**Hand-over after the visit to the city's fibre network operator**

They are laying fibre through 750 mm sewers, where nobody can work. They want a remotely driven, tethered wheeled robot that fixes the cable to the crown of the pipe. We would build three a year.

**The work**
- The cable already lies in the invert. It is 15 to 16 mm thick, up to 265 kg/km, and must not bend tighter than 240 mm radius.
- One fixing every metre, and at least 40 without reloading.
- Their approved hook anchor is 6 mm thick and 35 mm long overall. It needs a hole 6 mm across and 15 mm deep, and up to 400 N to drive it home.
- Travel at 0.2 m/s. Tether and hoses drag up to 200 N on the longest run.
- Stripped as far as need be, the same machine must also pass a 300 mm pipe. Tools for that size are a later order.

**Limits**
- The starting chamber takes 1.6 m of length. Their tripod winch takes 65 kg.
- The van supplies 120 V DC and 500 W through a 200 m tether, plus 8 bar air, dry air and water through 15 mm hoses.
- Flowing sewage, grit and methane. Protection to IP67. It must stop by itself on a gas alarm.
- A dead robot must come out on a rope with no more than 250 N.

**Money and shop**
- Works cost of €60,000 each, with no more than €4,000 of special tooling in the first year.
- We are a small machine shop with two fitters. Our largest machine takes pieces up to 600 mm long.

**Design reasoning**

**What the pipe asks**

The robot drives, stops each metre, drills upward and pushes an anchor into the same hole. Driving needs 200 N at the wheels. Fixing is harder: every push on the crown pushes the robot down and tips it over its front wheels. The tools should also turn about the pipe's centre, so that they meet the wall squarely.

**One narrow carriage, raised on geared legs**

The 300 mm pipe sets the carriage: a housing 100 mm wide and 500 mm long, on 115 mm wheels, 166 mm over the tyres. In that pipe its side blocks clear the wall by about 3 mm.

In the 750 mm pipe the axles must rise 180 mm. Larger wheels would be 475 mm across and would collide on the 372 mm wheelbase. Chains would need a tensioner at each of eight stages. I use two bolted gear stages per corner, dropping 120 and 60 mm. An idler in each keeps all wheels turning the same way. The lowest wheels are 534 mm over the tyres and touch the wall at about 45°, which puts the roll axis 5 mm above the pipe's centre.

**Driving twelve wheels from one motor**

On their full 115 mm the wheels do 0.2 m/s at 0.2 / (π × 0.115) = 0.55 rev/s, or 33 rpm. In the 750 mm pipe they roll on the 45° part of the tread, at a radius of about 44 mm, where 33 rpm would give only 0.15 m/s. There they need 0.2 / (2π × 0.044) = 0.72 rev/s, or 43 rpm. At full radius the drag asks 200 N × 0.0575 m = 11.5 N m, or about 14 N m if eleven meshes lose 2% each. Through a 156:1 planetary gear the 200 W motor would give 33 rpm and 25 N m. I use one of 113:1, which gives 33 × 156 / 113 = 46 rpm and 25 × 113 / 156 = 18 N m. The motor with its gear is 231 mm long and the room inside is 76 mm wide, so it lies lengthwise and drives the rear axle through a mitre pair.

A gear row takes the drive forward. Three idlers would have a tip radius of 48.5 mm, but the floor is 37 mm below the axles. Five idlers of 31 teeth reach 33 mm. If one lowest wheel alone grips, its 24-tooth gear carries 18 / 0.024 = 750 N. On a 14 mm face of module 2 that is about 90 MPa at the 17-tooth idler's root, which hardened 420 stainless carries.

**Holding the robot down while it works**

A 32 mm setter cylinder at 6 bar gives 483 N; a 25 mm one gives only 295 N. The head must stay on the wall against this push, about 7 kg of head and 2 kg of lifted cable: 483 + 69 + 20 = 572 N. A 40 mm lift cylinder gives 754 N. A 32 mm one would let the setter push the head away.

With the setter stalled, 483 N acts 341 mm ahead of the front wheels. The horns press with what the lift has left, 754 − 572 = 182 N, 230 mm ahead: together 207 N m. The robot's weight returns only 40 to 50 N m, so it needs braces. Four 20 mm cylinders at 8 bar push 251 N each against the upper wall: 502 × 0.256 + 502 × 0.084 = 171 N m. Lift and setter stay at 6 bar, because at 8 bar the tipping moment would be about 280 N m.

Swinging the arms would not reach. Their pivots lie 105 mm from the roll axis and the arms are 214 mm long, so they end at 319 mm, with the wall at about 370. The arm blocks therefore rise, about 73 of 100 mm. Each arm then points nearly along the wall's reaction, and its clamp sees only about 8 N m.

**Putting the anchor into the hole just drilled**

Drill and setter could sit one behind the other, with the robot driving from one to the other. But the anchor's tip is 4 mm and the hole 6 mm, so an error over 1 mm misses, and wheels cannot be trusted to that. Instead, both tools sit at 90° in a drum. The head presses two horns on the wall and stays there while an air vane turns the drum between hard stops.

The horns are also the depth reference. The cutter starts 20 mm short of the wall, and the feed of 38 mm covers approach, a 15 mm cut and 3 mm in reserve. The setter meets the wall with the hook at 38 mm and drives the pin home at 42, of 45 mm.

The magazine holds 50 anchors at 6 mm, 300 mm in all. Twice as many would make the robot about 1.74 m long, too much for the chamber.

**Turning the head, and its lines**

With the head raised and level, 7 kg at about 0.26 m and 2 kg of cable at 0.37 m ask about 25 N m. The roll motor gives 15 N m through a 3:1 pair; the drive is rated at 30 N m and 45 N m peak. Two 32006 taper bearings, back to back, carry the overhang.

Seven 4 mm tubes, one 6 mm tube and the head cable pass through the shaft's 20 mm bore and on in a loose loop. With 210° each way this reaches every direction, so no rotary joint is needed.

**Guiding the cable**

The cable rises over a flared shoe, whose groove has a radius of 255 mm at its middle, and runs through a trough 16 mm beside the tools' axis, in line with the anchor's mouth. Both are open on top, so the fixed cable lifts out.

**Making three a year for the money**

€4,000 of tooling rules out castings. Most housings, blocks and plates are milled from 6061, and axles and most shafts are turned from stainless. Hose brackets and wear plates are cut from sheet. One mould, for the tyre pressed onto its hub, serves all 36 wheels of a year. Shoe and trough are curved and would each need a mould, so they are sintered in PA12. The longest milled piece, the head's base, is 520 mm and fits our machine.

**Power, air and stopping**

A half-brick converter turns 120 V into 24 V. Motors, brakes and valves together peak at 16 A, and the logic has up to 2 A: 432 W in all. Dry air at 0.3 bar keeps the housing and camera pod above outside pressure. A gas alarm, a dead sensor or the stop button cuts motors and valves. With air still on, the valves then draw braces, lift and setter in. For that the dump valve ahead of them must pass air without current, which is still to be settled. The travel brake holds only under current, so a dead robot rolls. The rope hooks into an eye on the rear cross member. That one comes off with the undercarriage, so the tail has a second for the bare carriage, between gas sensor and tether plug.

**Assembly and service**

The gear train and boards go in from above, then come tail, lid, side modules, roll unit and head, and last the undercarriage, stage by stage. The lid's leads should plug in with it lying beside the housing, but its earth strap, the tether's earth core and the front reed switch's lead, drawn about 120, 140 and 80 mm long, have to be longer. In service the magazine comes off under one thumb screw, and the main fuse is changed from outside.

**Check against the brief**

The model that follows still lacks the air reserve and the wheel brake asked for under the weak spots, and its release waits for both.

- 750 mm pipe: met; the head reaches walls 318 to 388 mm from its axis, and this one is at 370 to 380. A wider sewer needs another riser.
- 300 mm pipe: met by the bare carriage, with arms and guide rods taken off and about 3 mm at the side blocks in a clean bore. The buyer has to say whether joints stand out further.
- Length: met, 1.44 of 1.6 m.
- Mass: to be weighed. The pieces add up to about 59 kg, which leaves 6 of the winch's 65 for tubes, leads and grease, and for the missing air reserve and wheel brake.
- Fixings: met, 50 for the 40 asked. Their spacing depends on wheel slip, to be tested.
- Anchor push: the cylinder gives 483 N. At 400 N the weight must still supply about 27 of its 40 to 50 N m, so this is to be tested. Each bar that the hose loses below 8 takes another 21 N m from the braces.
- Hole, 6 by 15 mm: cutter and feed allow it; to be tested in old concrete.
- Speed: met in the 750 mm pipe, 0.21 m/s for the 0.2 asked at the rated 46 rpm, if the load stays within 18 N m.
- Pull: not shown. After the meshes the motor gives 18 × 0.8 / 0.044 = 327 N there. The 127 N above the hoses' drag must cover the robot's own drag, slope and flow, which have to be worked out. Grip on slime is to be tested.
- Cable: the groove takes 16 mm. With its middle at 240 mm radius, a 15 mm cable on its floor would bend to about 239 mm, just under the limit. The middle therefore has 255 mm and the floor about 247, which keeps even the cable's inner side above 240 and allows for some warp of the sintered shoe. The free length below it is to be tested.
- Supply: 432 W of load, or about 480 of 500 W if the converter is 90% efficient; to be tested on the long tether. The 20 W left allow its two cores only 1.15 Ω, about 6 mm² each; if they are thinner, the peak load must come down.
- IP67: to be tested.
- Methane: not shown. Dry air guards only the housing and camera pod; the whole robot, above all the motors, valves and lamps outside them, needs an explosion assessment.
- Gas stop: missed on a slope, where the wheels are free once the motors are cut. The cut itself is to be tested.
- Rope pull: missed if the air has failed with a tool in the wall. With the tools drawn in it is estimated at 150 N, to be tested.
- Cost and tooling: not costed, nor are the fitters' hours for three a year; both must be before release. Stock material, one mould and repeated gears serve it.

Weak spots:
- With the setter stalled, the weight must supply 36 of the 40 to 50 N m it has. The tail may lift, and the setter's pressure may have to come down.
- The extension gears run open in grit. They need guards, or a wear test that clears them.
- If the air itself fails, nothing draws the tools in, and one left in the wall can hold the robot past the rope's 250 N. A check valve and an air reservoir on board must keep enough for one return stroke of braces, lift and setter, and a pressure switch must cut the valves as soon as the supply falls, or a running spindle empties it within seconds. The reservoir's size has to be worked out, and it needs a hand vent.
- After a stop on a slope, nothing holds the wheels, and the robot can run down on someone at a manhole. It needs a brake that closes without current and that the rope opens above its own drag but well under 250 N, at either tow eye. Its place, and how the rope opens it, have to be worked out.

design.py (build123d, millimetres) builds the pieces and their assembly, and ends with product, the parts list, where each made piece names the folder of its shop programs. Part 1 of 6:

FILE: design.py
"""Sewer cable-laying robot in its large-pipe undercarriage: x right, y forward, z up."""

import functools
import math
from collections import defaultdict, namedtuple

from build123d import *


RIGHT, LEFT, AHEAD, BEHIND, UP, DOWN = (1, 0, 0), (-1, 0, 0), (0, 1, 0), (0, -1, 0), (0, 0, 1), (0, 0, -1)
LOW, HIGH = (Align.CENTER, Align.CENTER, Align.MIN), (Align.CENTER, Align.CENTER, Align.MAX)
CUT = Mode.SUBTRACT


def at(point, way=UP, toward=None):
    """A place whose z points along way and whose x points along toward."""
    toward = toward or (AHEAD if abs(Vector(way).normalized().X) > 0.1 else RIGHT)
    return Location(Plane(origin=point, x_dir=toward, z_dir=way))


def row(way, *points):
    return [at(point, way) for point in points]


def polar(radius, angle):
    return radius * math.cos(math.radians(angle)), radius * math.sin(math.radians(angle))


def ring(circle, count, z, way=UP, start=0):
    return [at((*polar(circle / 2, start + 360 * k / count), z), way) for k in range(count)]


def within(frame, places):
    return [frame * place for place in places]


def left_hand(places):
    """The same places on the robot's left side."""
    planes = [Plane(place) for place in places]
    return [at((-p.origin.X, p.origin.Y, p.origin.Z), (-p.z_dir.X, p.z_dir.Y, p.z_dir.Z)) for p in planes]


def both_sides(places):
    return places + left_hand(places)


# A set of screws: each place lies under the head, or level with the top of a sunk one; grip reaches from there to the tapped face; sink is the counterbore
Screws = namedtuple("Screws", "head m length grip places sink", defaults=[0])
# A set of dowel pins: each place lies in the joint, and half of the pin stands on either side of it; of a pair along x, the second is a diamond pin
Dowels = namedtuple("Dowels", "d length places")
PITCH = {2: 0.4, 2.5: 0.45, 3: 0.5, 4: 0.7, 5: 0.8, 6: 1, 7: 1, 8: 1.25, 12: 1.5, 16: 1.5, 20: 1.5, 24: 1.5, 30: 1}
FINE = {5: 0.5, 8: 1, 12: 1}  # barrel sensors, and the M8 and M12 sockets of IEC 61076-2
CLEARANCE = {2: 2.4, 2.5: 2.9, 3: 3.4, 4: 4.5, 5: 5.5, 6: 6.6, 8: 9}
HEX_KEY = {2: 1.5, 2.5: 2, 3: 2.5, 4: 3, 5: 4, 6: 5, 8: 6}
CAP_HEAD = {2: 3.8, 2.5: 4.5, 3: 5.5, 4: 7, 5: 8.5, 6: 10, 8: 13}  # ISO 4762
BUTTON_HEAD = {3: 5.7, 4: 7.6, 5: 9.5, 6: 10.5}  # ISO 7380
THUMB_HEAD = {3: 7.5, 5: 11.5}  # height, DIN 464
SUNK_HEAD = 2.24  # times the thread, ISO 10642
LEAD_IN = 0.5  # chamfer of seats, spigots and shaft ends
SLIP, PRESS = 0.02, 0.03  # off and on the shaft's diameter
RUNNING = 0.06
Bearing = namedtuple("Bearing", "bore outside width")
B6804, B6902, B6903 = Bearing(20, 32, 7), Bearing(15, 28, 7), Bearing(17, 30, 7)  # stainless, rubber-sealed
T32006, CUP_W, HK2012 = Bearing(30, 55, 17), 13, Bearing(20, 26, 12)  # taper roller and needle bearings, in grease behind seals
CORD, CORD_GROOVE, CORD_DEPTH, CORD_LAND = 1.5, 2.2, 1.2, 1.3  # sealing cord, squeezed by a fifth in its groove
LEAD_HOLE, LEAD_RING = 7, 10  # a lead's hole through a joint, and the O-ring round it

# Running gear. The carriage's pieces are drawn about the middle of the rear base axle
WHEEL_D, WHEELBASE = 115, 372
UPPER_DROP, LOWER_DROP = 120, 60
HALF = 50  # half the housing's width
WHEEL_ROOM = 49  # for a wheel and its gear, between two blocks
UPPER_W, LOWER_W = 53, 33
UPPER_X = HALF + WHEEL_ROOM
LOWER_X = UPPER_X + UPPER_W + WHEEL_ROOM
WHEEL_X = (HALF, UPPER_X + UPPER_W, LOWER_X + LOWER_W)
WHEEL_Z = (0, -UPPER_DROP, -UPPER_DROP - LOWER_DROP)
CARRIAGE = Pos(0, 0, WHEEL_D / 2 + UPPER_DROP + LOWER_DROP)
ENDS = [CARRIAGE, CARRIAGE * Pos(0, WHEELBASE, 0) * Rot(0, 0, 180)]  # the front of the undercarriage is the rear turned round

# Wheel: z runs outward from the face that it turns beside
TYRE_IN, TYRE_OUT, TYRE_FACE_R = 5, 33, 42
TREAD = ((WHEEL_D / 2, 7), (52.5, 20), (TYRE_FACE_R, TYRE_OUT))
DIMPLE_ROWS, DIMPLES, DIMPLE_R, DIMPLE_DEPTH = (0.22, 0.5, 0.78), 28, 5, 0.55
HUB_RIM_R, HUB_R, HUB_BACK, HUB_FACE = 46, 31, 8, 30
SHAFT_D, SHAFT_END, COLLAR_D = 15, 27.5, 21
KEY_W, KEY_L, GEAR_KEY_L, KEY_DEEP, KEYWAY_TO = 5, 16, 12, 3, 9.8  # DIN 6885
SHIM_W, HUB_BOSS_R, HUB_RECESS = 1, 13, 18  # a steel shim spreads the axle's small shoulder over the hub
HUB_SEAT = HUB_BACK + SHIM_W
KEY_AT = (HUB_SEAT + SHAFT_END) / 2
HUB_CIRCLE, SPIGOT_L = 32, 2
CAP_SCREWS = Screws("sunk", 4, 10, TYRE_OUT - HUB_FACE, ring(HUB_CIRCLE, 8, TYRE_OUT, start=22.5))
CAP_TOP = SHAFT_END + 7
CAP_CENTRE = Screws("sunk", 6, 20, CAP_TOP - SHAFT_END, [Pos(0, 0, CAP_TOP)])
CAP_RING = ((8, 9.2), (CAP_TOP - 0.5, CAP_TOP))  # the groove round the middle screw: radii, heights

# Spur gears of the wheel drive
MODULE, FACE, BACKLASH = 2, 14, 0.2
LARGE_TEETH, SMALL_TEETH, SMALL_IDLER_TEETH = 31, 24, 17
GEAR_OUT = WHEEL_ROOM - 1
GEAR_IN = GEAR_OUT - FACE
GEAR_BOSS = 0.9
GEAR_HOLE_D, GEAR_HOLE_CIRCLE = 12, 37  # lightening holes
PILLOW_IN, STUB_END = 2, 60
GEAR_SCREWS = Screws("sunk", 4, 25, GEAR_OUT - HUB_FACE, ring(HUB_CIRCLE, 4, GEAR_OUT, start=22.5))
STUB_SCREW = Screws("cap", 6, 45, STUB_END - SHAFT_END, [Pos(0, 0, STUB_END)])
UPPER_IDLER = (-math.sqrt((MODULE * LARGE_TEETH) ** 2 - (UPPER_DROP / 2) ** 2), -UPPER_DROP / 2)
LOWER_IDLER = (-math.sqrt((MODULE * (SMALL_TEETH + SMALL_IDLER_TEETH) / 2) ** 2 - (LOWER_DROP / 2) ** 2), -UPPER_DROP - LOWER_DROP / 2)
Shoulder = namedtuple("Shoulder", "d length m thread head high")  # ISO 7379
SHOULDER_10, SHOULDER_8, ROLLER_SHOULDER = Shoulder(10, 16, 8, 13, 16, 7), Shoulder(8, 10, 6, 11, 13, 5.5), Shoulder(10, 30, 8, 13, 16, 7)
LARGE_BUSH, SMALL_BUSH = Bearing(10, 12, 15), Bearing(8, 10, 8)
WASHER_T = 1.5

# Undercarriage, drawn for the right rear corner
UPPER_Y, UPPER_TOP, UPPER_BOTTOM = (-64, 60), -16, -152
LOWER_REAR, LOWER_TOP, LOWER_CREASE, LOWER_BOTTOM, LOWER_TAIL = -34, WHEEL_Z[1] + 10, WHEEL_Z[1] - 45, WHEEL_Z[1] - 85, WHEEL_Z[1] - 24
PILLOW_R, PILLOW_W, EAR_W = 22.5, 20, 25
UPPER_EAR, UPPER_EAR_TOP, LOWER_EAR, LOWER_EAR_T = 38, 6, 34, 6
LEDGE_W, LEDGE_T, LEDGE_BEVEL = 8, 12, 7
UPPER_TOP_SCREW = Screws("button", 4, 6, 0, row(UP, (UPPER_X + UPPER_W - 8, UPPER_Y[0] + 12, UPPER_TOP)))
UPPER_PILLOW_SCREWS = Screws("cap", 6, 25, 15, row(UP, *[(UPPER_X + PILLOW_IN + EAR_W / 2, y, UPPER_TOP + 15) for y in (-30.5, 30.5)]), 7)
LOWER_PILLOW_SCREWS = Screws("sunk", 4, 16, LOWER_EAR_T, row(UP, *[(LOWER_X + PILLOW_IN + EAR_W / 2, y, LOWER_TOP + LOWER_EAR_T) for y in (-28.5, 28.5)]))
CROSS_T, CROSS_Z, SADDLE_HALF = 14, (-100, -66), 38
CROSS_Y = UPPER_Y[0] + CROSS_T / 2
CROSS_SCREWS = Screws("cap", 6, 40, 28, row(RIGHT, *[(UPPER_X + 28, CROSS_Y, z) for z in (-91, -75)]), UPPER_W - 28)
SADDLE_SCREWS = Screws("cap", 6, 60, 48, row(DOWN, *[(x, CROSS_Y, CROSS_Z[0] + 7) for x in (-26, 26)]), 7)
CROSS_DOWEL = Dowels(5, 12, row(RIGHT, (UPPER_X, CROSS_Y, sum(CROSS_Z) / 2)))
TOW_EYE = at((-16, UPPER_Y[0], sum(CROSS_Z) / 2), BEHIND)
STRUT_T, STRUT_X, STRUT_Z = 8, (UPPER_X + 5, LOWER_X + LOWER_W), (LOWER_TAIL + 2, LOWER_TOP - 2)
STRUT_UPPER = Screws("cap", 6, 20, STRUT_T, row(AHEAD, *[(x, UPPER_Y[1] + STRUT_T, sum(STRUT_Z) / 2) for x in (UPPER_X + 15, UPPER_X + 42)]))
STRUT_LOWER = Screws("cap", 6, 20, STRUT_T, row(AHEAD, *[(LOWER_X + LOWER_W / 2 + x, UPPER_Y[1] + STRUT_T, sum(STRUT_Z) / 2 + z) for x, z in ((-10, 0), (10, 0), (0, -9), (0, 9))]))
TIE_T, TIE_FROM = 4, 40
TIE_SCREWS = Screws("button", 5, 12, TIE_T, row(UP, *[(LOWER_X + LOWER_W / 2 + x, 50, LOWER_TOP + TIE_T) for x in (-9.5, 9.5)]))

# Housing and lid
BODY_Y, BODY_BOTTOM, BODY_TOP, LID_T = (-64, WHEELBASE + 64), -45, 56, 8
LID_TOP = BODY_TOP + LID_T
SADDLE_DOWELS = Dowels(6, 16, row(UP, *[(x, CROSS_Y, BODY_BOTTOM) for x in (-13, 13)]))
WALL, END_WALL, FLOOR, ROOM_R = 12, 19, -37, 11
ROOM_HALF = HALF - WALL
LID_SCREWS = Screws("button", 4, 16, LID_T, row(UP, *[(x, y, LID_TOP) for x in (-45.5, 45.5) for y in (-55, 10, 66, 156, 246, 306, 362, 427)]))
AXLE_D, AXLE_COLLAR, AXLE_SHOULDER, AXLE_KEY_W, AXLE_KEY_DEEP = 20, 24, 40, 6, 3.5
AXLE_SEAL, SEAL_CAP_D, SEAL_CAP_T = Bearing(17, 26, 6), 56, 7
SEAL_CAP_SCREWS = Screws("sunk", 3, 12, SEAL_CAP_T, ring(45, 3, SEAL_CAP_T, start=90))
AXLE_ENDS = [at((side * HALF, y, 0), (side, 0, 0), (0, side, 0)) for y in (0, WHEELBASE) for side in (1, -1)]
TRAIN_X = -ROOM_HALF + 1  # the gear row lies along the left wall
IDLER_Y = [MODULE * LARGE_TEETH * k for k in range(1, 6)]
PIN_HEAD_D, PIN_HEAD_T, PIN_GROOVE = 15, 2.5, WALL + FACE + 2

# Travel drive
BEVEL_MODULE, BEVEL_TEETH, BEVEL_FACE, BEVEL_BACK, BEVEL_FRONT = 2.5, 20, 10, 33, 18
MOTOR_X = TRAIN_X + FACE + BEVEL_BACK
AXLE_KEYS = {"rear": (28, -24), "front": (14, -31)}  # length, middle
Motor = namedtuple("Motor", "d gearbox can can_d tail boss circle m shaft collar seat key")
DRIVE_MOTOR, ROLL_MOTOR = Motor(52, 78, 108, 50, 45, 32, 42, 5, 12, 4, 24.5, 4), Motor(42, 58, 58, 38, 24, 26, 35, 4, 10, 9, 20, 3)
MOTOR_FACE, PLATE_T, CRADLE_Y, PLATE_X, PLATE_TOP = 91, 10, 205, (-21, ROOM_HALF - 0.5), 30
MOTOR = at((MOTOR_X, MOTOR_FACE, 0), BEHIND, RIGHT)
THRUST_WASHER, SOCKET_D, SOCKET_Y = Bearing(20.2, 32, 1.5), 28, (60.5, MOTOR_FACE - DRIVE_MOTOR.collar)  # the pinion's shaft takes the motor's in its socket
MOUNT_X, MOUNT_Y, MOUNT_TOP = -17, BEVEL_BACK + THRUST_WASHER.width, 22
NEEDLES_Y, PINION_KEY_AT = (MOUNT_Y, SOCKET_Y[0] - 1 - HK2012.width), (BEVEL_FRONT + BEVEL_BACK) / 2
PINION_WASHER = Bearing(5.3, 25, 1.5)
PINION_SCREW = Screws("button", 5, 12, PINION_WASHER.width, [at((0, 0, BEVEL_FRONT - PINION_WASHER.width), DOWN)])
MOTOR_SCREWS = Screws("cap", 5, 60, 51, within(MOTOR, ring(DRIVE_MOTOR.circle, 4, 51, start=45)), MOTOR_FACE - MOUNT_Y - 51)
SUPPORT_X, SUPPORT_Y = (-11, 31), (MOTOR_FACE - PLATE_T / 2, CRADLE_Y + PLATE_T / 2)
FLOOR_SCREWS = Screws("sunk", 5, 16, FLOOR - BODY_BOTTOM, row(DOWN, *[(x, y, BODY_BOTTOM) for y in (MOUNT_Y + PLATE_T / 2, *SUPPORT_Y) for x in SUPPORT_X]))

# Electronics
TRAY_T, TRAY_Y, STANDOFF_H = 4, (42, 334), 5
TRAY_TOP = PLATE_TOP + TRAY_T
TRAY_SCREWS = Screws("sunk", 3, 8, TRAY_T, row(UP, *[(x, y, TRAY_TOP) for y in SUPPORT_Y for x in SUPPORT_X]))
GUARD_T, GUARD_X, GUARD_Y = 1.5, (0.5 - ROOM_HALF, -9), (-34, WHEELBASE + 34)  # the leads lie on it, over the gear row
GUARD_SCREWS = Screws("button", 3, 5, GUARD_T, row(UP, *[(-14, y, TRAY_TOP + GUARD_T) for y in (48, 236, 300, 328)]))
BOARD_W, BOARD_L, BOARD_T, BOARD_INSET = 56, 116, 1.6, 4
BOARD_HOLES = [(x * (BOARD_W / 2 - BOARD_INSET), y * (BOARD_L / 2 - BOARD_INSET)) for x in (-1, 1) for y in (-1, 1)]
DRIVE_BOARD, CONTROL_BOARD = (Pos(sum(PLATE_X) / 2, y, TRAY_TOP + STANDOFF_H) for y in (116, 236))
DRIVE_SOCKETS = {"supply": -41.5, "travel motor": -20, "travel brake": -1, "roll": 18, "feed": 35}  # along the boards' left edge
CONTROL_SOCKETS = {"tether": -44, "reeds": -33, "gas": -24, "water": -16.2, "dump": -9.1, "air": 1.2, "pod": 12.7, "rear": 23, "head": 37.7}
ENCODER_AT = -14  # the roll encoder's socket, on the control board's front edge
LINK_AT = BOARD_L / 2 - 6  # the ribbon cable's sockets
RELAY_ROOM = ((19, 37.5), (66, 101))  # in the lid, over the stop relay
STANDOFFS = [board * Pos(x, y, -STANDOFF_H) for board in (DRIVE_BOARD, CONTROL_BOARD) for x, y in BOARD_HOLES]
BOARD_SCREWS = Screws("button", 3, 5, BOARD_T, [place * Pos(0, 0, STANDOFF_H + BOARD_T) for place in STANDOFFS])
GYRO, GYRO_SIZE = Pos(14, 316, TRAY_TOP), (28, 26, 13)
GYRO_SCREWS = Screws("cap", 3, 6, 3, row(UP, (-18, 0, 3), (18, 0, 3)))
CONVERTER, CONVERTER_SIZE = Pos(8, WHEELBASE, FLOOR), (57.9, 61, 12.7)  # DOSA half brick, under the front axle
BRICK_ROWS, BRICK_HOLES, BRICK_PINS, BRICK_PIN_H = 48.3, 50.8, 35.6, 4.5  # 120 V goes in on the right, 24 V comes out on the left
CONVERTER_SCREWS = Screws("sunk", 3, 12, FLOOR - BODY_BOTTOM, row(DOWN, *[(x, y, BODY_BOTTOM - FLOOR) for x in (-BRICK_ROWS / 2, BRICK_ROWS / 2) for y in (-BRICK_HOLES / 2, BRICK_HOLES / 2)]))

# Air cylinders: bore, stroke, side, length, screw spacing, screws, rod, rod's stand, rod's thread
AirCylinder = namedtuple("AirCylinder", "bore stroke side length holes m rod stand rod_m")
BRACE_CYL, LIFT_CYL, SETTER_CYL = AirCylinder(20, 100, 36, 130, 22, 5, 10, 4, 6), AirCylinder(40, 70, 54.5, 115, 38, 6, 12, 7, 8), AirCylinder(32, 45, 47, 89, 32.5, 6, 12, 7, 8)
PORT_IN, PISTON, FITTING_L, ELBOW_H, ELBOW_L, TUBE, LARGE_TUBE = 6, 8, 12, 9, 13, 4, 6
REED_D, REED_L, REED_Z = 4, 24, -6
REED_SLOT, LIFT_SLOT, SETTER_SLOT = (Rot(0, 0, turn) * Pos(0, size.side / 2 - REED_D / 2, 0) for size, turn in ((BRACE_CYL, 0), (LIFT_CYL, 0), (SETTER_CYL, 90)))

# Side modules and braces, drawn for the right side
SIDE_Y, SIDE_X, SIDE_BOTTOM, SIDE_FLAT, SIDE_SHOULDER = (60, WHEELBASE - 60), 89, -42, 62, 40
SIDE_WEB, SIDE_ROOM_TOP = 3, 32
BRACE_X, BRACE_Y, BRACE_FOOT = 71, (100, WHEELBASE - 100), -34
BRACE_CYLINDERS = [at((side * BRACE_X, y, BRACE_FOOT), UP, (-way, 0, 0)) for y, way in zip(BRACE_Y, (1, -1)) for side in (1, -1)]
BRACE_FOOT_SCREWS = Screws("sunk", 5, 16, BRACE_FOOT - SIDE_BOTTOM, row(DOWN, *[(BRACE_X - BRACE_CYL.holes / 2, y + k * BRACE_CYL.holes / 2, SIDE_BOTTOM) for y in BRACE_Y for k in (-1, 1)]))
SIDE_SCREWS = Screws("cap", 5, 10, SIDE_WEB, row(RIGHT, *[(HALF + SIDE_WEB, y, z) for y in (136, WHEELBASE - 136) for z in (-22, 20)]))
TUBE_SLOT = (138, 170)
PLATE_Y, SIDE_PLATE_T, SIDE_PLATE_Z, EAR_L, EAR_TOP = (64, WHEELBASE - 64), 7, (-26, 42), 58, 88
SIDE_PLATE_SCREWS = Screws("cap", 5, 12, 2, row(RIGHT, *[(SIDE_X + 2, y, z) for y in (73, WHEELBASE - 73) for z in (-12, 26)]), SIDE_PLATE_T - 2)
EAR_Z = 74
BLEND = 5  # the blend between the ears is a bevel with round ends, 1 mm less than this
BLEND_TIPS = [(SIDE_X + SIDE_PLATE_T - BLEND, y, SIDE_PLATE_Z[1] + 1) for y in (PLATE_Y[0] + EAR_L + 11, PLATE_Y[1] - EAR_L - 11)]
EAR_SCREWS = Screws("cap", 5, 8, 2, row(RIGHT, *[(SIDE_X + 2, y + k * BRACE_CYL.holes / 2, EAR_Z) for y in BRACE_Y for k in (-1, 1)]), SIDE_PLATE_T - 2)
SLOPE = at(((SIDE_FLAT + SIDE_X) / 2, 208, (LID_TOP + SIDE_SHOULDER) / 2), (LID_TOP - SIDE_SHOULDER, 0, SIDE_X - SIDE_FLAT), AHEAD)
STRIP = (66, 18, 2)
STRIP_SCREWS = Screws("button", 3, 8, STRIP[2], row(UP, *[(x, 0, STRIP[2]) for x in (-24, -8, 8, 24)]))
# Arm block and arm: y is measured from the cylinder
ROD_END = BRACE_FOOT + BRACE_CYL.length + BRACE_CYL.stand
BLOCK_X, BLOCK_Y, BLOCK_Z, BLOCK_BEVEL = (57, 100), ((-43, 14), (-24, 14)), (ROD_END - 2, ROD_END + 16), 12  # y at the rear brace and at the front one
GUIDE_X, GUIDE_OFF, GUIDE_BUSH, GUIDE_BUSH_Z, GUIDE_ROD_L, GUIDE_ROD_TOP = 66.5, (-29, 29), Bearing(12, 14, 15), (-2, 37), 210, BLOCK_Z[0] + 7  # a guide rod beside each cylinder
GUIDE_ROD_SCREWS = [Screws("cap", 6, 16, 4.5, row(UP, (GUIDE_X, y, GUIDE_ROD_TOP + 4.5)), 6.5) for y in GUIDE_OFF]
GUIDE_BORES = row(UP, *[(GUIDE_X, y + off, 0) for y, off in zip(BRACE_Y, GUIDE_OFF)])
ARM_PIVOT, ARM_SEAT, ARM_ANGLE, ARM_RANGE = (86, ROD_END + 7), 8, 43, (35, 55)
ARM_W, ARM_T, ARM_L, ARM_LAP, PAD_T = 20, 16, 208, (40, 72), 6
LAP_RELIEF = 0.3  # off the stub's tongue, so that the bar seats on one shoulder only
LAP_SCREWS = Screws("sunk", 5, 16, ARM_T / 2, row(UP, (ARM_LAP[0] + 8, 0, ARM_T), (ARM_LAP[1] - 8, 0, ARM_T)))
SHIM_T = 0.2
PIVOT_SCREW = Screws("cap", 8, 40, ARM_T, [Pos(0, 0, ARM_T)])
BLOCK_SCREWS = [Screws("sunk", 3, 6, 2, row(BEHIND, (BLOCK_X[0] + 6, rear, BLOCK_Z[1] - 5))) for rear, _ in BLOCK_Y]
ROD_SCREW = Screws("cap", 6, 20, 9, row(UP, (BRACE_X, 0, ROD_END + 9)), 7)
TOP_PLATE_HALF, TOP_PLATE_Y, TOP_PLATE_T = (85, 74), ((-30, -8), (11, 47)), 7  # the front plate stands ahead of its cylinders, under the pod camera's view
TOP_PLATE_SCREWS = [Screws("sunk", 5, 16, TOP_PLATE_T, row(UP, *[(x, y, BLOCK_Z[1] + TOP_PLATE_T) for x, y in pair])) for pair in (((65.5, -19), (77.5, -19)), ((66, 17.5), (66, 40.5)))]

# On the lid: rear camera block, valves, camera pod, glands
OPTIC_D, OPTIC_L, OPTIC_BORE, BEZEL_D, BEZEL_T, WINDOW_T, MODULE_L = 18, 26, 14, 23, 3, 2, 22
REAR_X, REAR_Y, REAR_TOP, REAR_PITCH = 10, (19, 67), 117, 24  # the rear top plate comes down 3 mm ahead of the block
REAR_OPTICS = row(BEHIND, *[(REAR_X + k * REAR_PITCH / 2, REAR_Y[0], z) for k in (1, -1) for z in (80, 80 + REAR_PITCH)])
REAR_SEAM = REAR_OPTICS[0].position.Z + REAR_PITCH / 2
REAR_WELL, REAR_LEAD_Z = (REAR_X, 54), 109
REAR_GROMMET, GROMMET_D, REAR_WALL = at((REAR_X - 2, REAR_Y[1], REAR_LEAD_Z), AHEAD), 7, 5
REAR_SCREWS = Screws("sunk", 4, 16, LID_T, row(DOWN, *[(REAR_X, y, BODY_TOP) for y in (26, 39)]))
MANIFOLD_Y, MANIFOLD_HALF, DECK_HALF, DECK_Z = (76, 166), 14, 33.5, (LID_TOP + 16, LID_TOP + 22)
PORT_Z, PORT_OFFSET, VALVE_PORT, GALLERY_Z = (LID_TOP + 5, LID_TOP + 11.5), 2.5, 8, LID_TOP + 17.5
VALVE_Y = (97, 108, 119, 133, 147, 158)  # lift, setter, tool change, spindle, rear brace, front brace
VALVE_L, VALVE_W, SPINDLE_VALVE_W, VALVE_H, VALVE_ROOM = 50, 10, 15, 20, 26
VALVE_SIDES = [(-1,), (1,), (-1,), (), (1, -1), (1, -1)]  # port 0 has air while the coil is on, port 1 while it is off
VALVE_PORTS = [(k, side, port) for k, sides in enumerate(VALVE_SIDES) for side in sides for port in (0, 1)]
MANIFOLD_PORTS = {(k, side, port): at((side * MANIFOLD_HALF, VALVE_Y[k] + (2 * port - 1) * PORT_OFFSET, PORT_Z[port]), (side, 0, 0)) for k, side, port in VALVE_PORTS}
SUPPLY_PORT, WIRE_WELL = at((-MANIFOLD_HALF, 86, LID_TOP + 10.5), LEFT), (8, 85)
SPINDLE_AIR, VALVE_BORE = at((MANIFOLD_HALF, VALVE_Y[3] - PORT_OFFSET, PORT_Z[0] + 1), RIGHT), 3.3  # M7 ports and 6 mm tube pass the spindle's 200 l/min
GALLERY_PLUGS = [at((0, MANIFOLD_Y[0], GALLERY_Z), BEHIND), at((0, MANIFOLD_Y[1], GALLERY_Z), AHEAD), at((0, SUPPLY_PORT.position.Y, LID_TOP), DOWN)]
VALVE_SCREWS = Screws("cap", 2, 20, 16, row(UP, *[(x, y, DECK_Z[1] + 16) for y in VALVE_Y for x in (-21.5, 21.5)]), VALVE_H - 16)
MANIFOLD_SCREWS = Screws("sunk", 4, 16, LID_T, row(DOWN, (-7, 79.5, BODY_TOP), (-7, 138, BODY_TOP)))
COVER_WALL, COVER_TOP, COVER_STEP = 2.5, DECK_Z[1] + VALVE_H + 3, (88, DECK_Z[1] + 14)  # the pod's lead passes over the step
COVER_SCREWS = Screws("button", 3, 30, COVER_TOP - DECK_Z[1], row(UP, *[(x, y, COVER_TOP) for x in (4 - DECK_HALF, DECK_HALF - 4) for y in (MANIFOLD_Y[0] + 4, MANIFOLD_Y[1] - 4)]))
VENT = at((-12, 83, COVER_STEP[1]))
POD_TILT, POD_HALF, POD_L, POD_H, POD_LID_T = 28, 24, 78, 33, 4
POD = Pos(0, 169, 130) * Rot(POD_TILT, 0, 0)
POD_OPTICS = row(AHEAD, (12, POD_L, 16), (-12, POD_L, 16))
POD_PORTS = row(BEHIND, (-7, 0, 18), (7, 0, 18))
POD_STEM = 22
POD_LID_SCREWS = Screws("button", 3, 8, POD_LID_T, row(UP, *[(x, y, POD_H + POD_LID_T) for x in (-20, 20) for y in (4.5, POD_L - 4.5)]))
CHEEK_T, CHEEK_Y, CHEEK_LIP_X, CHEEK_LIP_TOP = 2, (176, 238), 45, LID_TOP + 11
CHEEK_EDGE = [(POD_HALF + CHEEK_T / 2, 200), (POD_HALF + CHEEK_T / 2, LID_TOP + CHEEK_T / 2), (CHEEK_LIP_X - CHEEK_T / 2, LID_TOP + CHEEK_T / 2), (CHEEK_LIP_X - CHEEK_T / 2, CHEEK_LIP_TOP)]
POD_SCREWS = Screws("button", 4, 8, CHEEK_T, within(POD, row(RIGHT, (POD_HALF + CHEEK_T, 24, 10), (POD_HALF + CHEEK_T, 40, 13))))
CHEEK_SCREWS = Screws("button", 3, 6, CHEEK_T, row(UP, *[(34, y, LID_TOP + CHEEK_T) for y in (CHEEK_Y[0] + 7, sum(CHEEK_Y) / 2, CHEEK_Y[1] - 7)]))
REGULATOR, REGULATOR_PORT = at((56, 205, LID_TOP)), (14, 32)  # half length and height of its ports
GLAND_H = {8: 14, 16: 14}  # top of the straight gland, axis of the elbow gland
TETHER_GLAND = at((-19, -10, LID_TOP), UP, BEHIND)  # its distance from the connector leaves the lead room to bend
FUSE, FUSE_L = at((14, -26, LID_TOP)), 30  # changed from outside
EARTH, LUG_T, LUG_L = at((-4, 0, BODY_TOP), DOWN, BEHIND), 2, 11  # under the lid, for its bonding strap
EARTH_SCREW = Screws("button", 4, 6, LUG_T, [EARTH * Pos(0, 0, LUG_T)])
EARTH_STUD = Screws("sunk", 4, 16, FLOOR - BODY_BOTTOM, row(DOWN, (20, -32, BODY_BOTTOM)))  # the seats of both earth lugs are masked from anodising
EARTH_FOOT = at(EARTH_STUD.places[0].position + Vector(0, 0, EARTH_STUD.grip), UP, LEFT)
# Sealed sockets, so that braces, head and roll unit are plugged in with the lid closed
SOCKET_FLANGE, SOCKET_NOSE, SMALL_PLUG_L, HEAD_PLUG_H, HEAD_PLUG_L = 3, 7, 26, 24, 22
LID_SOCKETS = row(UP, (-26, 50, LID_TOP), (-30, 256, LID_TOP), (-26, 8, LID_TOP))  # rear reed, front reed, dump valve
HEAD_SOCKET, ROLL_GLAND, LIFTING_EYE = at((-14, 274, LID_TOP), UP, (-1, 3, 0)), at((14, 270, LID_TOP)), at((0, 252, LID_TOP))
PURGE_PORTS = [at((-31, -38, LID_TOP), UP, (-1, -2, 0)), at((-7, 182, LID_TOP))]  # dry air into the housing, and on to the pod
RELIEF, PURGE_ORIFICE = at((29, 256, LID_TOP)), 0.5  # at 8 bar the orifice passes 18 l/min, which the relief valve lets out under the lip seals' 0.5 bar
DUMP_X, DUMP_Y, DUMP_TOP, DUMP_PORT_Z = (-50, -34), (16, 60), LID_TOP + 28, LID_TOP + 10.5
DUMP_SCREWS = Screws("cap", 3, 8, 4, row(UP, *[(sum(DUMP_X) / 2, y, LID_TOP + 4) for y in (DUMP_Y[0] + 4, DUMP_Y[1] - 4)]))

# Tail: rear plate, connector, hose brackets
TAIL_X, TAIL_HALF, REAR_PLATE_T, TAIL_Y, TAIL_Z, TAIL_TOP = -19, 24, 10, -96, (-52, 50), 33
REAR_FACE = BODY_Y[0] - REAR_PLATE_T
REAR_PLATE_SCREWS = Screws("cap", 6, 16, 4, row(BEHIND, (38, BODY_Y[0] - 4, 36), (38, BODY_Y[0] - 4, -24), (TAIL_X - 10, BODY_Y[0] - 4, 0), (TAIL_X + 10, BODY_Y[0] - 4, 0)), 30)
GAS_SENSOR, COIL_GLAND, GAS_RING = at((TAIL_X, TAIL_Y, -28), BEHIND), at((18, REAR_FACE, 40), BEHIND), 22
TAIL_EYE = at((TAIL_X, TAIL_Y, 13), BEHIND)  # tows the bare carriage, which has no cross member
BRACKET_T, BRACKET_FRONT, LEFT_FLANGE_Y, RIGHT_FLANGE_Y = 4, REAR_FACE - 2, -138, -181
LEFT_EDGE, RIGHT_EDGE = ([(x, BRACKET_FRONT), (x, y + BRACKET_T / 2), (end, y + BRACKET_T / 2)] for x, y, end in ((TAIL_X - TAIL_HALF - BRACKET_T / 2, LEFT_FLANGE_Y, -81), (TAIL_X + TAIL_HALF + BRACKET_T / 2, RIGHT_FLANGE_Y, 61)))
BRACKET_SCREWS = Screws("button", 5, 10, BRACKET_T, [at((TAIL_X + side * (TAIL_HALF + BRACKET_T), -86, z), (side, 0, 0)) for side in (1, -1) for z in (-11, 24)])
CONNECTOR_DROOP, CONNECTOR_BLOCK_T = 10, 8
CONNECTOR = Pos(TAIL_X, -100, 63) * Rot(90 + CONNECTOR_DROOP, 0, 0)
CONNECTOR_SCREWS = Screws("button", 4, 10, BRACKET_T, [at((side * (TAIL_HALF + BRACKET_T), y, -CONNECTOR_BLOCK_T / 2), (side, 0, 0)) for side in (1, -1) for y in (-12, -21)])
COUPLINGS = row(BEHIND, (-66, LEFT_FLANGE_Y, 42), (-66, LEFT_FLANGE_Y, 4), (38, RIGHT_FLANGE_Y, -19))  # air, dry air, water
G_QUARTER, COUPLING_THREAD, COUPLING_L = 13.16, 12, 58  # G1/4
FILTER, DRY_AIR_ADAPTER, WATER_VALVE = (Pos(place.position) * Pos(0, BRACKET_T, 0) for place in COUPLINGS)
INLET = at((0, 0, 0), BEHIND)  # their G1/4 port
FILTER_PIPE, FILTER_TOP, ADAPTER_L = 30, 58, 20
WATER_VALVE_L, WATER_PIPE, WATER_TOP, COIL_LEAD = 56, 78, 108, (13, 43, 79)
PLUG_D, PLUG_END, BOOT_END, BACK_SHELL, TETHER_D, HOSE_D = 46, 50, 150, 32, 18, 15
GAS_SENSOR_D, GAS_SENSOR_L = 43, 70

# Roll unit
ROLL_Z, ROLL_MODULE, ROLL_TEETH, PINION_TEETH = 46, 1.5, 54, 18
PINION_Z = ROLL_Z + ROLL_MODULE * (ROLL_TEETH + PINION_TEETH) / 2
ROLL_BACK, ROLL_CHAMBER, ROLL_SPLIT, ROLL_FRONT = 460, 489, 511, 540
ROLL_SEAL, ROLL_BORE, ROLL_FLANGE_D, ROLL_FLANGE_T, ROLL_SPIGOT = Bearing(35, 55, 7), 20, 62, 10, 28
ROLL_MOTOR_FACE, ROLL_TOP, CAN_D, CAN_WALL, CAN_L = ROLL_CHAMBER - 8, PINION_Z + 32, 48, 2.5, 158
CUP_SHOULDER, CUP_SHOULDER_D, ROLL_COVER_T, ROLL_BOSS_D, ROLL_ENTRY = 4, 48, 14, 70, 30  # the two taper bearings stand back to back
ROLL_CUPS = (ROLL_CHAMBER - CUP_SHOULDER, ROLL_SPLIT + CUP_SHOULDER)
ROLL_NUT_L, ROLL_REAR_BEARING, ROLL_GEAR_Y = 10, ROLL_CUPS[0] - T32006.width, ROLL_CHAMBER + 1
ROLL_KEY_AT, ROLL_SEAT_D = ROLL_GEAR_Y + FACE / 2, T32006.outside - PRESS  # N7
ROLL_AXIS = at((0, 0, ROLL_Z), AHEAD, UP)
ROLL_DRIVE = at((0, ROLL_MOTOR_FACE, PINION_Z), AHEAD, RIGHT)
ROLL_MOTOR_SCREWS = Screws("sunk", 4, 14, 8, within(ROLL_DRIVE, ring(ROLL_MOTOR.circle, 4, 8, start=45)))
ROLL_SCREWS = Screws("cap", 6, 70, 58, row(AHEAD, *[(x, BODY_Y[1] + 58, z) for x, z in ((-38, -30), (38, -30), (-41, 5), (41, 5))]), 32)
ROLL_COVER_SCREWS = Screws("cap", 5, 16, 8, row(AHEAD, *[(side * x, ROLL_SPLIT + 8, z) for side in (1, -1) for x, z in ((22, -24), (36, 88))]), ROLL_COVER_T - 8)
ROLL_DOWELS = Dowels(6, 16, row(AHEAD, *[(x, ROLL_SPLIT, -8) for x in (-30, 30)]))
CAN_SCREWS = [at((side * (CAN_D / 2 + 10), ROLL_BACK + 5, PINION_Z), (side, 0, 0)) for side in (1, -1)]
READER_Z, READER_T, ENCODER_LEAD_Z = ROLL_Z - 32, 5.5, ROLL_Z - 51
READER_SCREWS = Screws("cap", 2.5, 8, 2.5, row(BEHIND, *[(x, ROLL_SPLIT - 2.5, READER_Z) for x in (-11, 11)]), 3)
LEAD_JOINTS = row(AHEAD, *[(place.position.X, BODY_Y[0], place.position.Z) for place in (GAS_SENSOR, COIL_GLAND)])
ENCODER_SOCKET, SOCKET_ROOM, SOCKET_RING = at((0, BODY_Y[1], ENCODER_LEAD_Z), AHEAD), 13.5, 16
CAN_SPIGOT_D, CAN_SPIGOT_L, CAN_PLAY = 46.6, 7, 0.2  # the O-ring sits on this step, and passes the set screws' holes 0.5 clear
CAN_CORD, CAN_GROOVE_D, CAN_GROOVE = 1, CAN_SPIGOT_D - 1.4, (-3.5, -2)
RISER_T = 12
RISER_BACK = ROLL_FRONT + 1 + ROLL_FLANGE_T

# Head: x across, y forward from the riser's front, z out from the roll axis
ROLL_ANGLE, ROLL_RANGE = 34, 210
HEAD = CARRIAGE * Pos(0, RISER_BACK + RISER_T, ROLL_Z) * Rot(0, -ROLL_ANGLE, 0)
ROLL_SHAFT = CARRIAGE * ROLL_AXIS * Rot(0, 0, -ROLL_ANGLE)
SHAFT_IN_HEAD = ROLL_SHAFT.inverse() * HEAD
RISER_R, RISER_TOP = 42, 260
RISER_SCREWS = Screws("cap", 5, 16, 6, within(at((0, 0, 0), AHEAD, UP), ring(48, 6, -6, start=30)), 6)
RISER_DOWEL = at((0, -RISER_T - 8, -24), AHEAD)
RAIL_X, RAIL_Z, RAIL_L, RAIL_H, RUNNER_Z, RUNNER_H = -14, 181, 150, 15, 141, 28  # profile rail size 15
RAIL, RUNNER = at((RAIL_X, 0, RAIL_Z), AHEAD, UP), at((RAIL_X, 0, RUNNER_Z), AHEAD, UP)
RAIL_SCREWS = Screws("cap", 4, 20, 9.7, row(AHEAD, *[(RAIL_X, 9.7, RAIL_Z + z) for z in (-60, 0, 60)]), 6)
BACK_Y, BACK_X, BACK_Z = (RUNNER_H, RUNNER_H + 12), (-37, 36), (116, 290)
RUNNER_SCREWS = Screws("cap", 4, 12, 7.5, row(AHEAD, *[(RAIL_X + x, RUNNER_H + 7.5, RUNNER_Z + z) for x in (-13, 13) for z in (-13, 13)]), 4.5)
BASE_Z, BASE_X, NOSE_Y = (135, 147), (-30, 48), (494, 560)
BASE_SCREWS = Screws("cap", 6, 20, 5.5, row(BEHIND, *[(x, BACK_Y[1] - 5.5, sum(BASE_Z) / 2) for x in (RAIL_X, 16)]), 6.5)
BASE_DOWELS = Dowels(4, 12, row(AHEAD, *[(x, BACK_Y[1], sum(BASE_Z) / 2) for x in (-25, 5)]))
LIFT_Y = 72
LIFT_FOOT = BASE_Z[0] - LIFT_CYL.stand - LIFT_CYL.length
LIFT = at((0, LIFT_Y, LIFT_FOOT), UP, AHEAD)
SHELF_T, SHELF_HALF = 13, 28
SHELF_SCREWS = Screws("cap", 6, 16, 6.5, row(DOWN, *[(x * LIFT_CYL.holes / 2, LIFT_Y + y * LIFT_CYL.holes / 2, LIFT_FOOT - 6.5) for x in (-1, 1) for y in (-1, 1)]), 6.5)
LIFT_BRACKET_SCREWS = Screws("cap", 6, 20, 10, row(AHEAD, *[(x, 10, z) for x in (-17, 17) for z in (42, 86)]), 40)
LIFT_ROD_SCREW = Screws("sunk", 8, 25, BASE_Z[1] - BASE_Z[0], row(UP, (0, LIFT_Y, BASE_Z[1])))
PIVOT_X, PIVOT_Z, WALL_R = 14, 210, 108  # the horns hold the pipe's wall at WALL_R from the tool pivot
FRONT_Y = (192, 204)
FRONT_SCREWS = Screws("cap", 5, 16, 6.5, row(DOWN, *[(PIVOT_X + x, sum(FRONT_Y) / 2, BASE_Z[1] - 6.5) for x in (-22, 0, 22)]), 5.5)
FRONT_DOWELS = Dowels(4, 20, row(UP, *[(PIVOT_X + x, sum(FRONT_Y) / 2, BASE_Z[1]) for x in (-11, 11)]))
VANE_D, VANE_L, VANE_SHAFT, STOP_R, STOP_D = 63, 45, 10, 24, 5
VANE = at((PIVOT_X, FRONT_Y[1], PIVOT_Z), AHEAD, UP)
VANE_SCREWS = Screws("cap", 4, 45, 39, within(VANE, ring(52, 3, 39)), 6)
VANE_PORTS = [at((*polar(20, angle), VANE_L), UP, LEFT) for angle in (150, 210)]
VANE_SLOTS = [Pos(*polar((VANE_D - REED_D) / 2, angle), 0) for angle in (90, 180)]  # a switch for each stop
GUIDE_HALF, GUIDE_Y, GUIDE_T, FORK_T = 55, (14, 37.5), 10, 4
GUIDE_TOP = BACK_Z[1] + GUIDE_T
FIBRE_D, FIBRE_MOST, FIBRE_OFF, FIBRE_BEND = 15, 16, 16, 255  # the cable, the thickest that is laid, its distance from the tools' axis, and the bend of the shoe's groove, whose floor stays above the 240 allowed
FIBRE_X, FIBRE_Z, GROOVE_R = PIVOT_X - FIBRE_OFF, PIVOT_Z + WALL_R - FIBRE_D / 2, FIBRE_MOST / 2 + 0.25
GROOVE_Z, FLANK_TOP = PIVOT_Z + WALL_R - FIBRE_MOST + GROOVE_R, PIVOT_Z + WALL_R - 3
TROUGH_X, TROUGH_Y, TROUGH_LUG, TROUGH_WINDOW = (-26, PIVOT_X - 5.5), (2, FRONT_Y[1] + 2), 8, 10
BELL_L, BELL_FLARE, BELL_BOTTOM = 12, 2.5, GUIDE_TOP - 3
HORN_X, HORN_TOP = (PIVOT_X + 18, PIVOT_X + 32), GUIDE_TOP + 2  # the head's front plate reaches up to the trough
TROUGH_SCREWS = Screws("cap", 4, 16, TROUGH_LUG, row(UP, *[(FIBRE_X + x, 24, GUIDE_TOP + TROUGH_LUG) for x in (-18, 18)], (sum(HORN_X) / 2, sum(FRONT_Y) / 2, HORN_TOP + TROUGH_LUG)), 7)
GUIDE_SCREWS = Screws("sunk", 4, 20, GUIDE_T, row(UP, *[(x, BACK_Y[0] + 4, GUIDE_TOP) for x in (-29, 26)]))
FORK_SCREWS = Screws("sunk", 4, 12, FORK_T, row(AHEAD, *[(x, GUIDE_Y[1] + FORK_T, BACK_Z[1] + GUIDE_T / 2) for x in (-46, 46)]))
HOLDER_T, HOLDER_REACH, HOLDER_PITCH = 18, 28, 26
HOLDERS = [at((-30, RUNNER_H, 249), AHEAD, LEFT), at((29, RUNNER_H, 153), AHEAD, RIGHT)]
HOLDER_OPTICS = [Pos(HOLDER_REACH, k * HOLDER_PITCH / 2, 0) for k in (1, -1)]
HOLDER_SCREWS = Screws("cap", 4, 12, 5, row(DOWN, (0, -HOLDER_PITCH / 2, -5), (0, HOLDER_PITCH / 2, -5)), HOLDER_T - 5)
JUNCTION_X, JUNCTION_Z, JUNCTION_T = (-22, 18), (275, 289), 18
JUNCTION_SOCKET, JUNCTION_PLUG_L = at((sum(JUNCTION_X) / 2, RUNNER_H - JUNCTION_T, sum(JUNCTION_Z) / 2), BEHIND), 36  # the plug passes the roll shaft's bore before the tubes do
JUNCTION_SCREWS = Screws("cap", 3, 20, 15, row(BEHIND, *[(x, RUNNER_H - 15, 283) for x in (JUNCTION_X[0] + 4, JUNCTION_X[1] - 4)]), 3)
ROLLER, ROLLER_D, ROLLER_T = at((PIVOT_X - 4, NOSE_Y[1] - 22, BASE_Z[1])), 70, 21
POST_X, POST_Y, POST_TOP, FACE_PLATE_T, HOOK_T = (52, 82), (NOSE_Y[1] - 22, NOSE_Y[1] - 8), BASE_Z[1] + 52, 3, 8
POST_SCREWS = Screws("cap", 5, 16, 6.5, row(DOWN, *[(x, sum(POST_Y) / 2, BASE_Z[1] - 6.5) for x in (POST_X[0] + 7, POST_X[1] - 7)]), 5.5)
FACE_SCREWS = Screws("sunk", 4, 10, FACE_PLATE_T, row(AHEAD, *[(x, POST_Y[1] + FACE_PLATE_T, z) for x, z in ((POST_X[0] + 7, POST_TOP - 7), (POST_X[1] - 7, POST_TOP - 7), (POST_X[1] - 10, POST_TOP - 23))]))
POST_TOP_SCREW = Screws("cap", 4, 6, 0, row(UP, (sum(POST_X) / 2, sum(POST_Y) / 2, POST_TOP)))
SADDLE_T, SHOE_WALL, SHOE_LUG_T, SHOE_LUG_X, SHOE_LUG_Z = 6, 3, 10, (24, 50), (276, 292)
SHOE_CREST, SHOE_ANGLES, SHOE_HALF = 482, (-6, 35), (10, 22)  # the groove's half width at its crest and at its mouth
SHOE_SCREWS = Screws("button", 4, 16, SHOE_LUG_T, row(AHEAD, *[(x, POST_Y[0] + SHOE_LUG_T, sum(SHOE_LUG_Z) / 2) for x in (SHOE_LUG_X[0] + 7, SHOE_LUG_X[1] - 7)]))
FRONT_SADDLE_SCREWS = Screws("button", 4, 12, SADDLE_T, row(BEHIND, *[(POST_X[0] + x, POST_Y[0] - SADDLE_T, POST_TOP - z) for x, z in ((6, 21), (15, 13))]))

HOOK_SCREWS = Screws("sunk", 4, 20, FACE_PLATE_T + HOOK_T, row(AHEAD, *[(x, POST_Y[1] + FACE_PLATE_T + HOOK_T, BASE_Z[1] + 17) for x in (POST_X[0] + 7, POST_X[1] - 7)]))

# Tool drum, drawn about its pivot: the setter points along z, the drill along x
DRUM = HEAD * Pos(PIVOT_X, 0, PIVOT_Z)
SWING = 90
TOOL_Y, TIP_R, HOLE_DEPTH, CUTTER_D, FEED_RESERVE = 150, 88, 15, 6, 3
FEED = WALL_R - TIP_R + HOLE_DEPTH + FEED_RESERVE
DRUM_Y, END_PLATE_R, END_PLATE_T, TRUNNION_BORE = (52, 182), 53, 8, 16
DRUM_CHEEK_T, LINER = 10, Bearing(14, TRUNNION_BORE, 20)  # the liner keeps the lines from chafing
BRIDGE_X, BRIDGE_Z = (-32, 24), (33, 45)
BRIDGE_MIDDLE = sum(BRIDGE_Z) / 2
BRIDGE_REAR = Screws("cap", 5, 16, 4.5, row(BEHIND, *[(x, DRUM_Y[0] - 4.5, BRIDGE_MIDDLE) for x in (-17, 14)]), 5.5)
BRIDGE_FRONT = Screws("sunk", 4, 16, END_PLATE_T, row(AHEAD, *[(x, DRUM_Y[1] + END_PLATE_T, BRIDGE_MIDDLE) for x in (-19, -9, 9, 19)]))
CHEEK_DOWELS = Dowels(4, 12, row(BEHIND, *[(x, DRUM_Y[0], BRIDGE_MIDDLE) for x in (-27, 4)]))
PLATE_DOWELS = Dowels(4, 10, row(AHEAD, *[(x, DRUM_Y[1], BRIDGE_MIDDLE - 1) for x in (-27, 0)]))
WEB_X, WEB_HALF = (-46, -38), 16
WEB_REAR = Screws("cap", 4, 12, 5, row(BEHIND, *[(sum(WEB_X) / 2, DRUM_Y[0] - 5, z) for z in (-9, 9)]), 5)
WEB_FRONT = Screws("sunk", 4, 16, END_PLATE_T, row(AHEAD, *[(sum(WEB_X) / 2, DRUM_Y[1] + END_PLATE_T, z) for z in (-9, 9)]))
END_PLATE, STOP_ANGLE = at((0, 0, 0), AHEAD, RIGHT), -135
STOP_PIN = Rot(0, -STOP_ANGLE, 0) * at((STOP_R, DRUM_Y[1] + 2, 0), AHEAD)

# Anchors, setter and magazine
ANCHOR_X, ANCHOR_T, ANCHOR_H, ANCHORS, ANCHOR_GAP = (-FIBRE_OFF - 11, 5), 6, 20, 50, 3  # the next anchor's tip passes ANCHOR_GAP under the one just set
SHANK_D, RIB_D, RIBS, SHANK_SLIT, SHANK_TIP, MOUTH_W = CUTTER_D - 0.7, CUTTER_D - 0.1, (25, 28, 31), 0.8, 4, FIBRE_MOST + 1  # the shank slides into the hole
PIN_D, PIN_CONE, PIN_TAPER, PIN_DRIVE = 3, ANCHOR_H + 2, 1 / 9, 4  # driven home, the pin spreads the ribs to 6.34
PIN_BEAD = ((PIN_D / 2, 9), (PIN_D / 2 + 0.2, 9.5), (PIN_D / 2, 10))  # holds the pin with 60 N, until the hook is on the wall
ANCHOR_FOOT = WALL_R - 2 * ANCHOR_H - HOLE_DEPTH - ANCHOR_GAP
CHANNEL_X, CHANNEL_END, MAGAZINE_PLAY = sum(ANCHOR_X) / 2, TOOL_Y - ANCHOR_T / 2, 0.15
CHANNEL_W, SHANK_WAY = ANCHOR_X[1] - ANCHOR_X[0] + 2 * MAGAZINE_PLAY, 7.6
RAM_Y, RAM_TOP = TOOL_Y + (ANCHOR_T - SETTER_CYL.rod) / 2, ANCHOR_FOOT - 0.2  # the ram ends where the second anchor begins
RAM_SLOT_W, RAM_SLOT_DEEP = 1.2, 2  # screwdriver slot of an M8 set screw, ISO 4766; the anchor's pin bridges it at any angle
SETTER = Pos(0, RAM_Y, BRIDGE_Z[0] - SETTER_CYL.length)
SETTER_SCREWS = Screws("cap", 6, 16, 5.5, row(UP, *[(x * SETTER_CYL.holes / 2, RAM_Y + y * SETTER_CYL.holes / 2, BRIDGE_Z[0] + 5.5) for x in (-1, 1) for y in (-1, 1)]), 6.5)
FOLLOWER_Y, FOLLOWER_L, LOADING = CHANNEL_END + ANCHORS * ANCHOR_T, 66, 9  # drawn back by LOADING, the follower opens the cover's gate
MAGAZINE_X, MAGAZINE_Y, MAGAZINE_TOP, MAGAZINE_DECK = (ANCHOR_X[0] - 7, ANCHOR_X[1] + 7), (110, FOLLOWER_Y + FOLLOWER_L + LOADING), ANCHOR_FOOT + ANCHOR_H + 0.5, BRIDGE_Z[1] + 9
MAGAZINE_WALLS = (MAGAZINE_X[0] + 3.4, MAGAZINE_X[1] - 3.4)
MAGAZINE_SCREW = Screws("thumb", 5, 20, MAGAZINE_DECK - BRIDGE_Z[1], row(UP, (CHANNEL_X, 119, MAGAZINE_DECK)))
MAGAZINE_DOWELS = Dowels(4, 12, row(UP, *[(CHANNEL_X + x, 116, BRIDGE_Z[1]) for x in (-15, 15)]))
TOWER_Y, TOWER_TOP = (130, 160), WALL_R - ANCHOR_H - 1  # the guide holds the anchor until its shank is 14 mm in the wall
TOWER_SCREWS = Screws("cap", 4, 20, 12, row(UP, *[(CHANNEL_X + x, 136, MAGAZINE_TOP + 12) for x in (-15, 17)]), TOWER_TOP - MAGAZINE_TOP - 12)
TOWER_DOWELS = Dowels(3, 10, row(UP, *[(CHANNEL_X + x, 136, MAGAZINE_TOP) for x in (-6, 7)]))
COVER_SHEET, END_CAP_T, CHANNEL_Z = 1.5, 4, ANCHOR_FOOT + ANCHOR_H / 2
MAGAZINE_COVER_SCREWS = Screws("button", 3, 6, COVER_SHEET, row(UP, *[(x, y, MAGAZINE_TOP + COVER_SHEET) for x in MAGAZINE_WALLS for y in (168, 258, 348, 438, 510)]))
END_CAP_SCREWS = Screws("cap", 3, 10, END_CAP_T, row(AHEAD, *[(x, MAGAZINE_Y[1] + END_CAP_T, z) for x in MAGAZINE_WALLS for z in (BRIDGE_Z[1] + 5, MAGAZINE_TOP - 5)]))
END_SLOTS = (ANCHOR_FOOT + 3, ANCHOR_FOOT + 14)  # they let the slurry out
GRIP = Screws("thumb", 3, 6, 0, row(UP, (0, FOLLOWER_Y + 13, ANCHOR_FOOT + ANCHOR_H)))  # it meets the guide 1.4 mm after the last anchor has gone
LATCH, LATCH_PIN = at((MAGAZINE_X[1], MAGAZINE_Y[1] - 26, CHANNEL_Z), RIGHT), 4
SPRING_X, SPRING_W, SPRING_T, COIL_D, COIL_AT = -16.5, 12, 0.15, (13, 14), 45  # a constant-force spring: its coil lies in the follower, its strip under the anchors
COIL_ROOM, COIL_ROOF = 18, 3  # the coil grows as it winds its strip in, and is largest with the magazine empty
SPRING_GROOVE, SPRING_HOOK, HOOK_W, HOOK_L = 0.5, 166, 6, 6  # its end hooks through a window in the magazine's floor
SPRING_Z = ANCHOR_FOOT - SPRING_GROOVE + 0.05
COIL = at((SPRING_X - SPRING_W / 2, FOLLOWER_Y + COIL_AT, SPRING_Z + COIL_D[1] / 2), RIGHT)
SENSOR_X, SENSOR_Y, SENSOR_Z = (BRIDGE_X[1], 36), (142, 166), (BRIDGE_Z[0], ANCHOR_FOOT + 13)
SENSOR_SCREWS = Screws("cap", 3, 12, 7, row(RIGHT, *[(SENSOR_X[0] + 7, y, BRIDGE_MIDDLE) for y in (TOOL_Y - 4, TOOL_Y + 4)]), 5)
ANCHOR_SENSOR = at((SENSOR_X[1], TOOL_Y, ANCHOR_FOOT + PIN_DRIVE + 3), RIGHT)

# Drill
FRAME_X, FRAME_Y, FEED_Y, FEED_Z = (9, 19), (DRUM_Y[0], 120), 96, -21
FRAME_SCREWS = Screws("cap", 4, 16, 6, row(UP, *[(sum(FRAME_X) / 2, y, BRIDGE_Z[0] + 6) for y in (76, 106)]), 6)
FRAME_FOOT_SCREW = Screws("cap", 4, 10, 5, row(BEHIND, (sum(FRAME_X) / 2, DRUM_Y[0] - 5, 25)), 5)
FEED_MOTOR, FEED_SIDE, FEED_L, FEED_LEAD = at((FRAME_X[0], FEED_Y, FEED_Z), RIGHT), 28, 45, 1  # NEMA 11
FEED_MOTOR_SCREWS = Screws("cap", 2.5, 10, 7, [FEED_MOTOR * Pos(x, y, 7) for x in (-11.5, 11.5) for y in (-11.5, 11.5)], 3)
FEED_RAIL_X, FEED_RAIL_Z, FEED_RAIL_W, FEED_RAIL_H, RAIL_GROOVE = (-27, 68), -24, 12, 8, 1  # miniature profile rail size 12
FEED_RAIL = at((0, DRUM_Y[0] - RAIL_GROOVE, FEED_RAIL_Z), AHEAD, RIGHT)
FEED_RAIL_SCREWS = Screws("cap", 3, 10, 3.5, within(FEED_RAIL, [Pos(FEED_RAIL_X[0] + 10 + 25 * k, 0, 3.5) for k in range(4)]), 4.5)
TRUCK_X, TRUCK_L, TRUCK_W, TRUCK_H, SLIDE_FOOT = 5, 45.4, 27, 13, 8.5
TRUCK_SCREWS = Screws("cap", 3, 12, SLIDE_FOOT, within(FEED_RAIL, [Pos(TRUCK_X + x, y, TRUCK_H + SLIDE_FOOT) for x in (-10, 10) for y in (-10, 10)]))
SPINDLE_X, SPINDLE_D, SPINDLE_NOSE, SLIDE_R = 39, 26, 61, 16
SLIDE_X, SLIDE_Y, SLIDE_Z = (SPINDLE_X - SLIDE_R, SPINDLE_X + SLIDE_R), (DRUM_Y[0] - RAIL_GROOVE + TRUCK_H, 120), (FEED_RAIL_Z - TRUCK_W / 2, SLIDE_R)
FEED_NUT = at((SLIDE_X[0], FEED_Y, FEED_Z), LEFT, AHEAD)
FEED_SCREW_D, FEED_NUT_L = 5, 10
FEED_CLIP = Pos(0, 0, SLIDE_X[0] + FEED_NUT_L + FEED - FRAME_X[0]) * Rot(0, 0, 180)  # ends the feed
FEED_NUT_SCREWS = Screws("sunk", 3, 8, 3, [FEED_NUT * Pos(x, 0, 3) for x in (-10, 10)])
HOME_SENSOR = at((FRAME_X[0], 68, 12), LEFT)
SPINDLE_SCREWS = row(DOWN, *[(SPINDLE_X, y, -SPINDLE_D / 2 - 8) for y in (76, 112)])
FLANGE_T, FLANGE_DROP, FLANGE_HOLES = 3, 26, (SPINDLE_X - 7, SPINDLE_X + 8)  # the spindle's flange sets its depth, and a dowel its aim
FLANGE_SCREW = Screws("cap", 4, 10, FLANGE_T, row(AHEAD, (FLANGE_HOLES[0], SLIDE_Y[1] + FLANGE_T, FEED_Z)))
FLANGE_DOWEL = Dowels(3, 10, row(AHEAD, (FLANGE_HOLES[1], SLIDE_Y[1], FEED_Z)))
SPINDLE_PORT, WATER_PORT = (at((SPINDLE_X, y, SPINDLE_D / 2 + 3), UP, BEHIND) for y in (135, 125))
FRAME_WINDOW, SENSOR_HOLE = (91, 23), (-9, 78)  # ways for the lines


# ---------------------------------------------------------------- sketches and features that many pieces share


def across_x(x):
    return Plane.YZ.offset(x)


def across_y(y):
    """Sketch coordinates are x and z; the normal points to the rear."""
    return Plane.XZ.offset(-y)


def across_z(z):
    return Plane.XY.offset(z)


def outline(plane, *corners, finish=fillet):
    """A polygon; a third number rounds that corner."""
    points = [corner[:2] for corner in corners]
    clockwise = sum(a[0] * b[1] - b[0] * a[1] for a, b in zip(points, points[1:] + points[:1])) < 0
    with BuildSketch(plane) as sketch:
        Polygon(*(points[::-1] if clockwise else points), align=None)
        for corner in corners:
            if len(corner) == 3 and corner[2]:
                finish(sketch.vertices().sort_by_distance((*corner[:2], 0))[0], corner[2])
    return sketch.sketch


def panel(plane, u, v, radius=0):
    return outline(plane, (u[0], v[0], radius), (u[1], v[0], radius), (u[1], v[1], radius), (u[0], v[1], radius))


def half_section(*corners):
    """The section of a turned piece as (radius, z); a third number chamfers that corner."""
    return outline(Plane.XZ, *corners, finish=chamfer)


def block(x, y, z, mode=Mode.ADD):
    with Locations((min(x), min(y), min(z))):
        Box(abs(x[1] - x[0]), abs(y[1] - y[0]), abs(z[1] - z[0]), align=Align.MIN, mode=mode)


def bar(place, d, length, mode=Mode.ADD):
    """A round bar that stands on the place, or hangs under it if the length is negative."""
    with Locations(place):
        Cylinder(d / 2, abs(length), align=LOW if length > 0 else HIGH, mode=mode)


def hexagon(place, flats, length, mode=Mode.ADD):
    with BuildSketch(Plane(place)) as sketch:
        RegularPolygon(flats / 2, 6, major_radius=False)
    extrude(sketch.sketch, amount=length, mode=mode)


def drilled(places, d, depth):
    with Locations(*places):
        Cylinder(d / 2, depth, align=HIGH, mode=CUT)
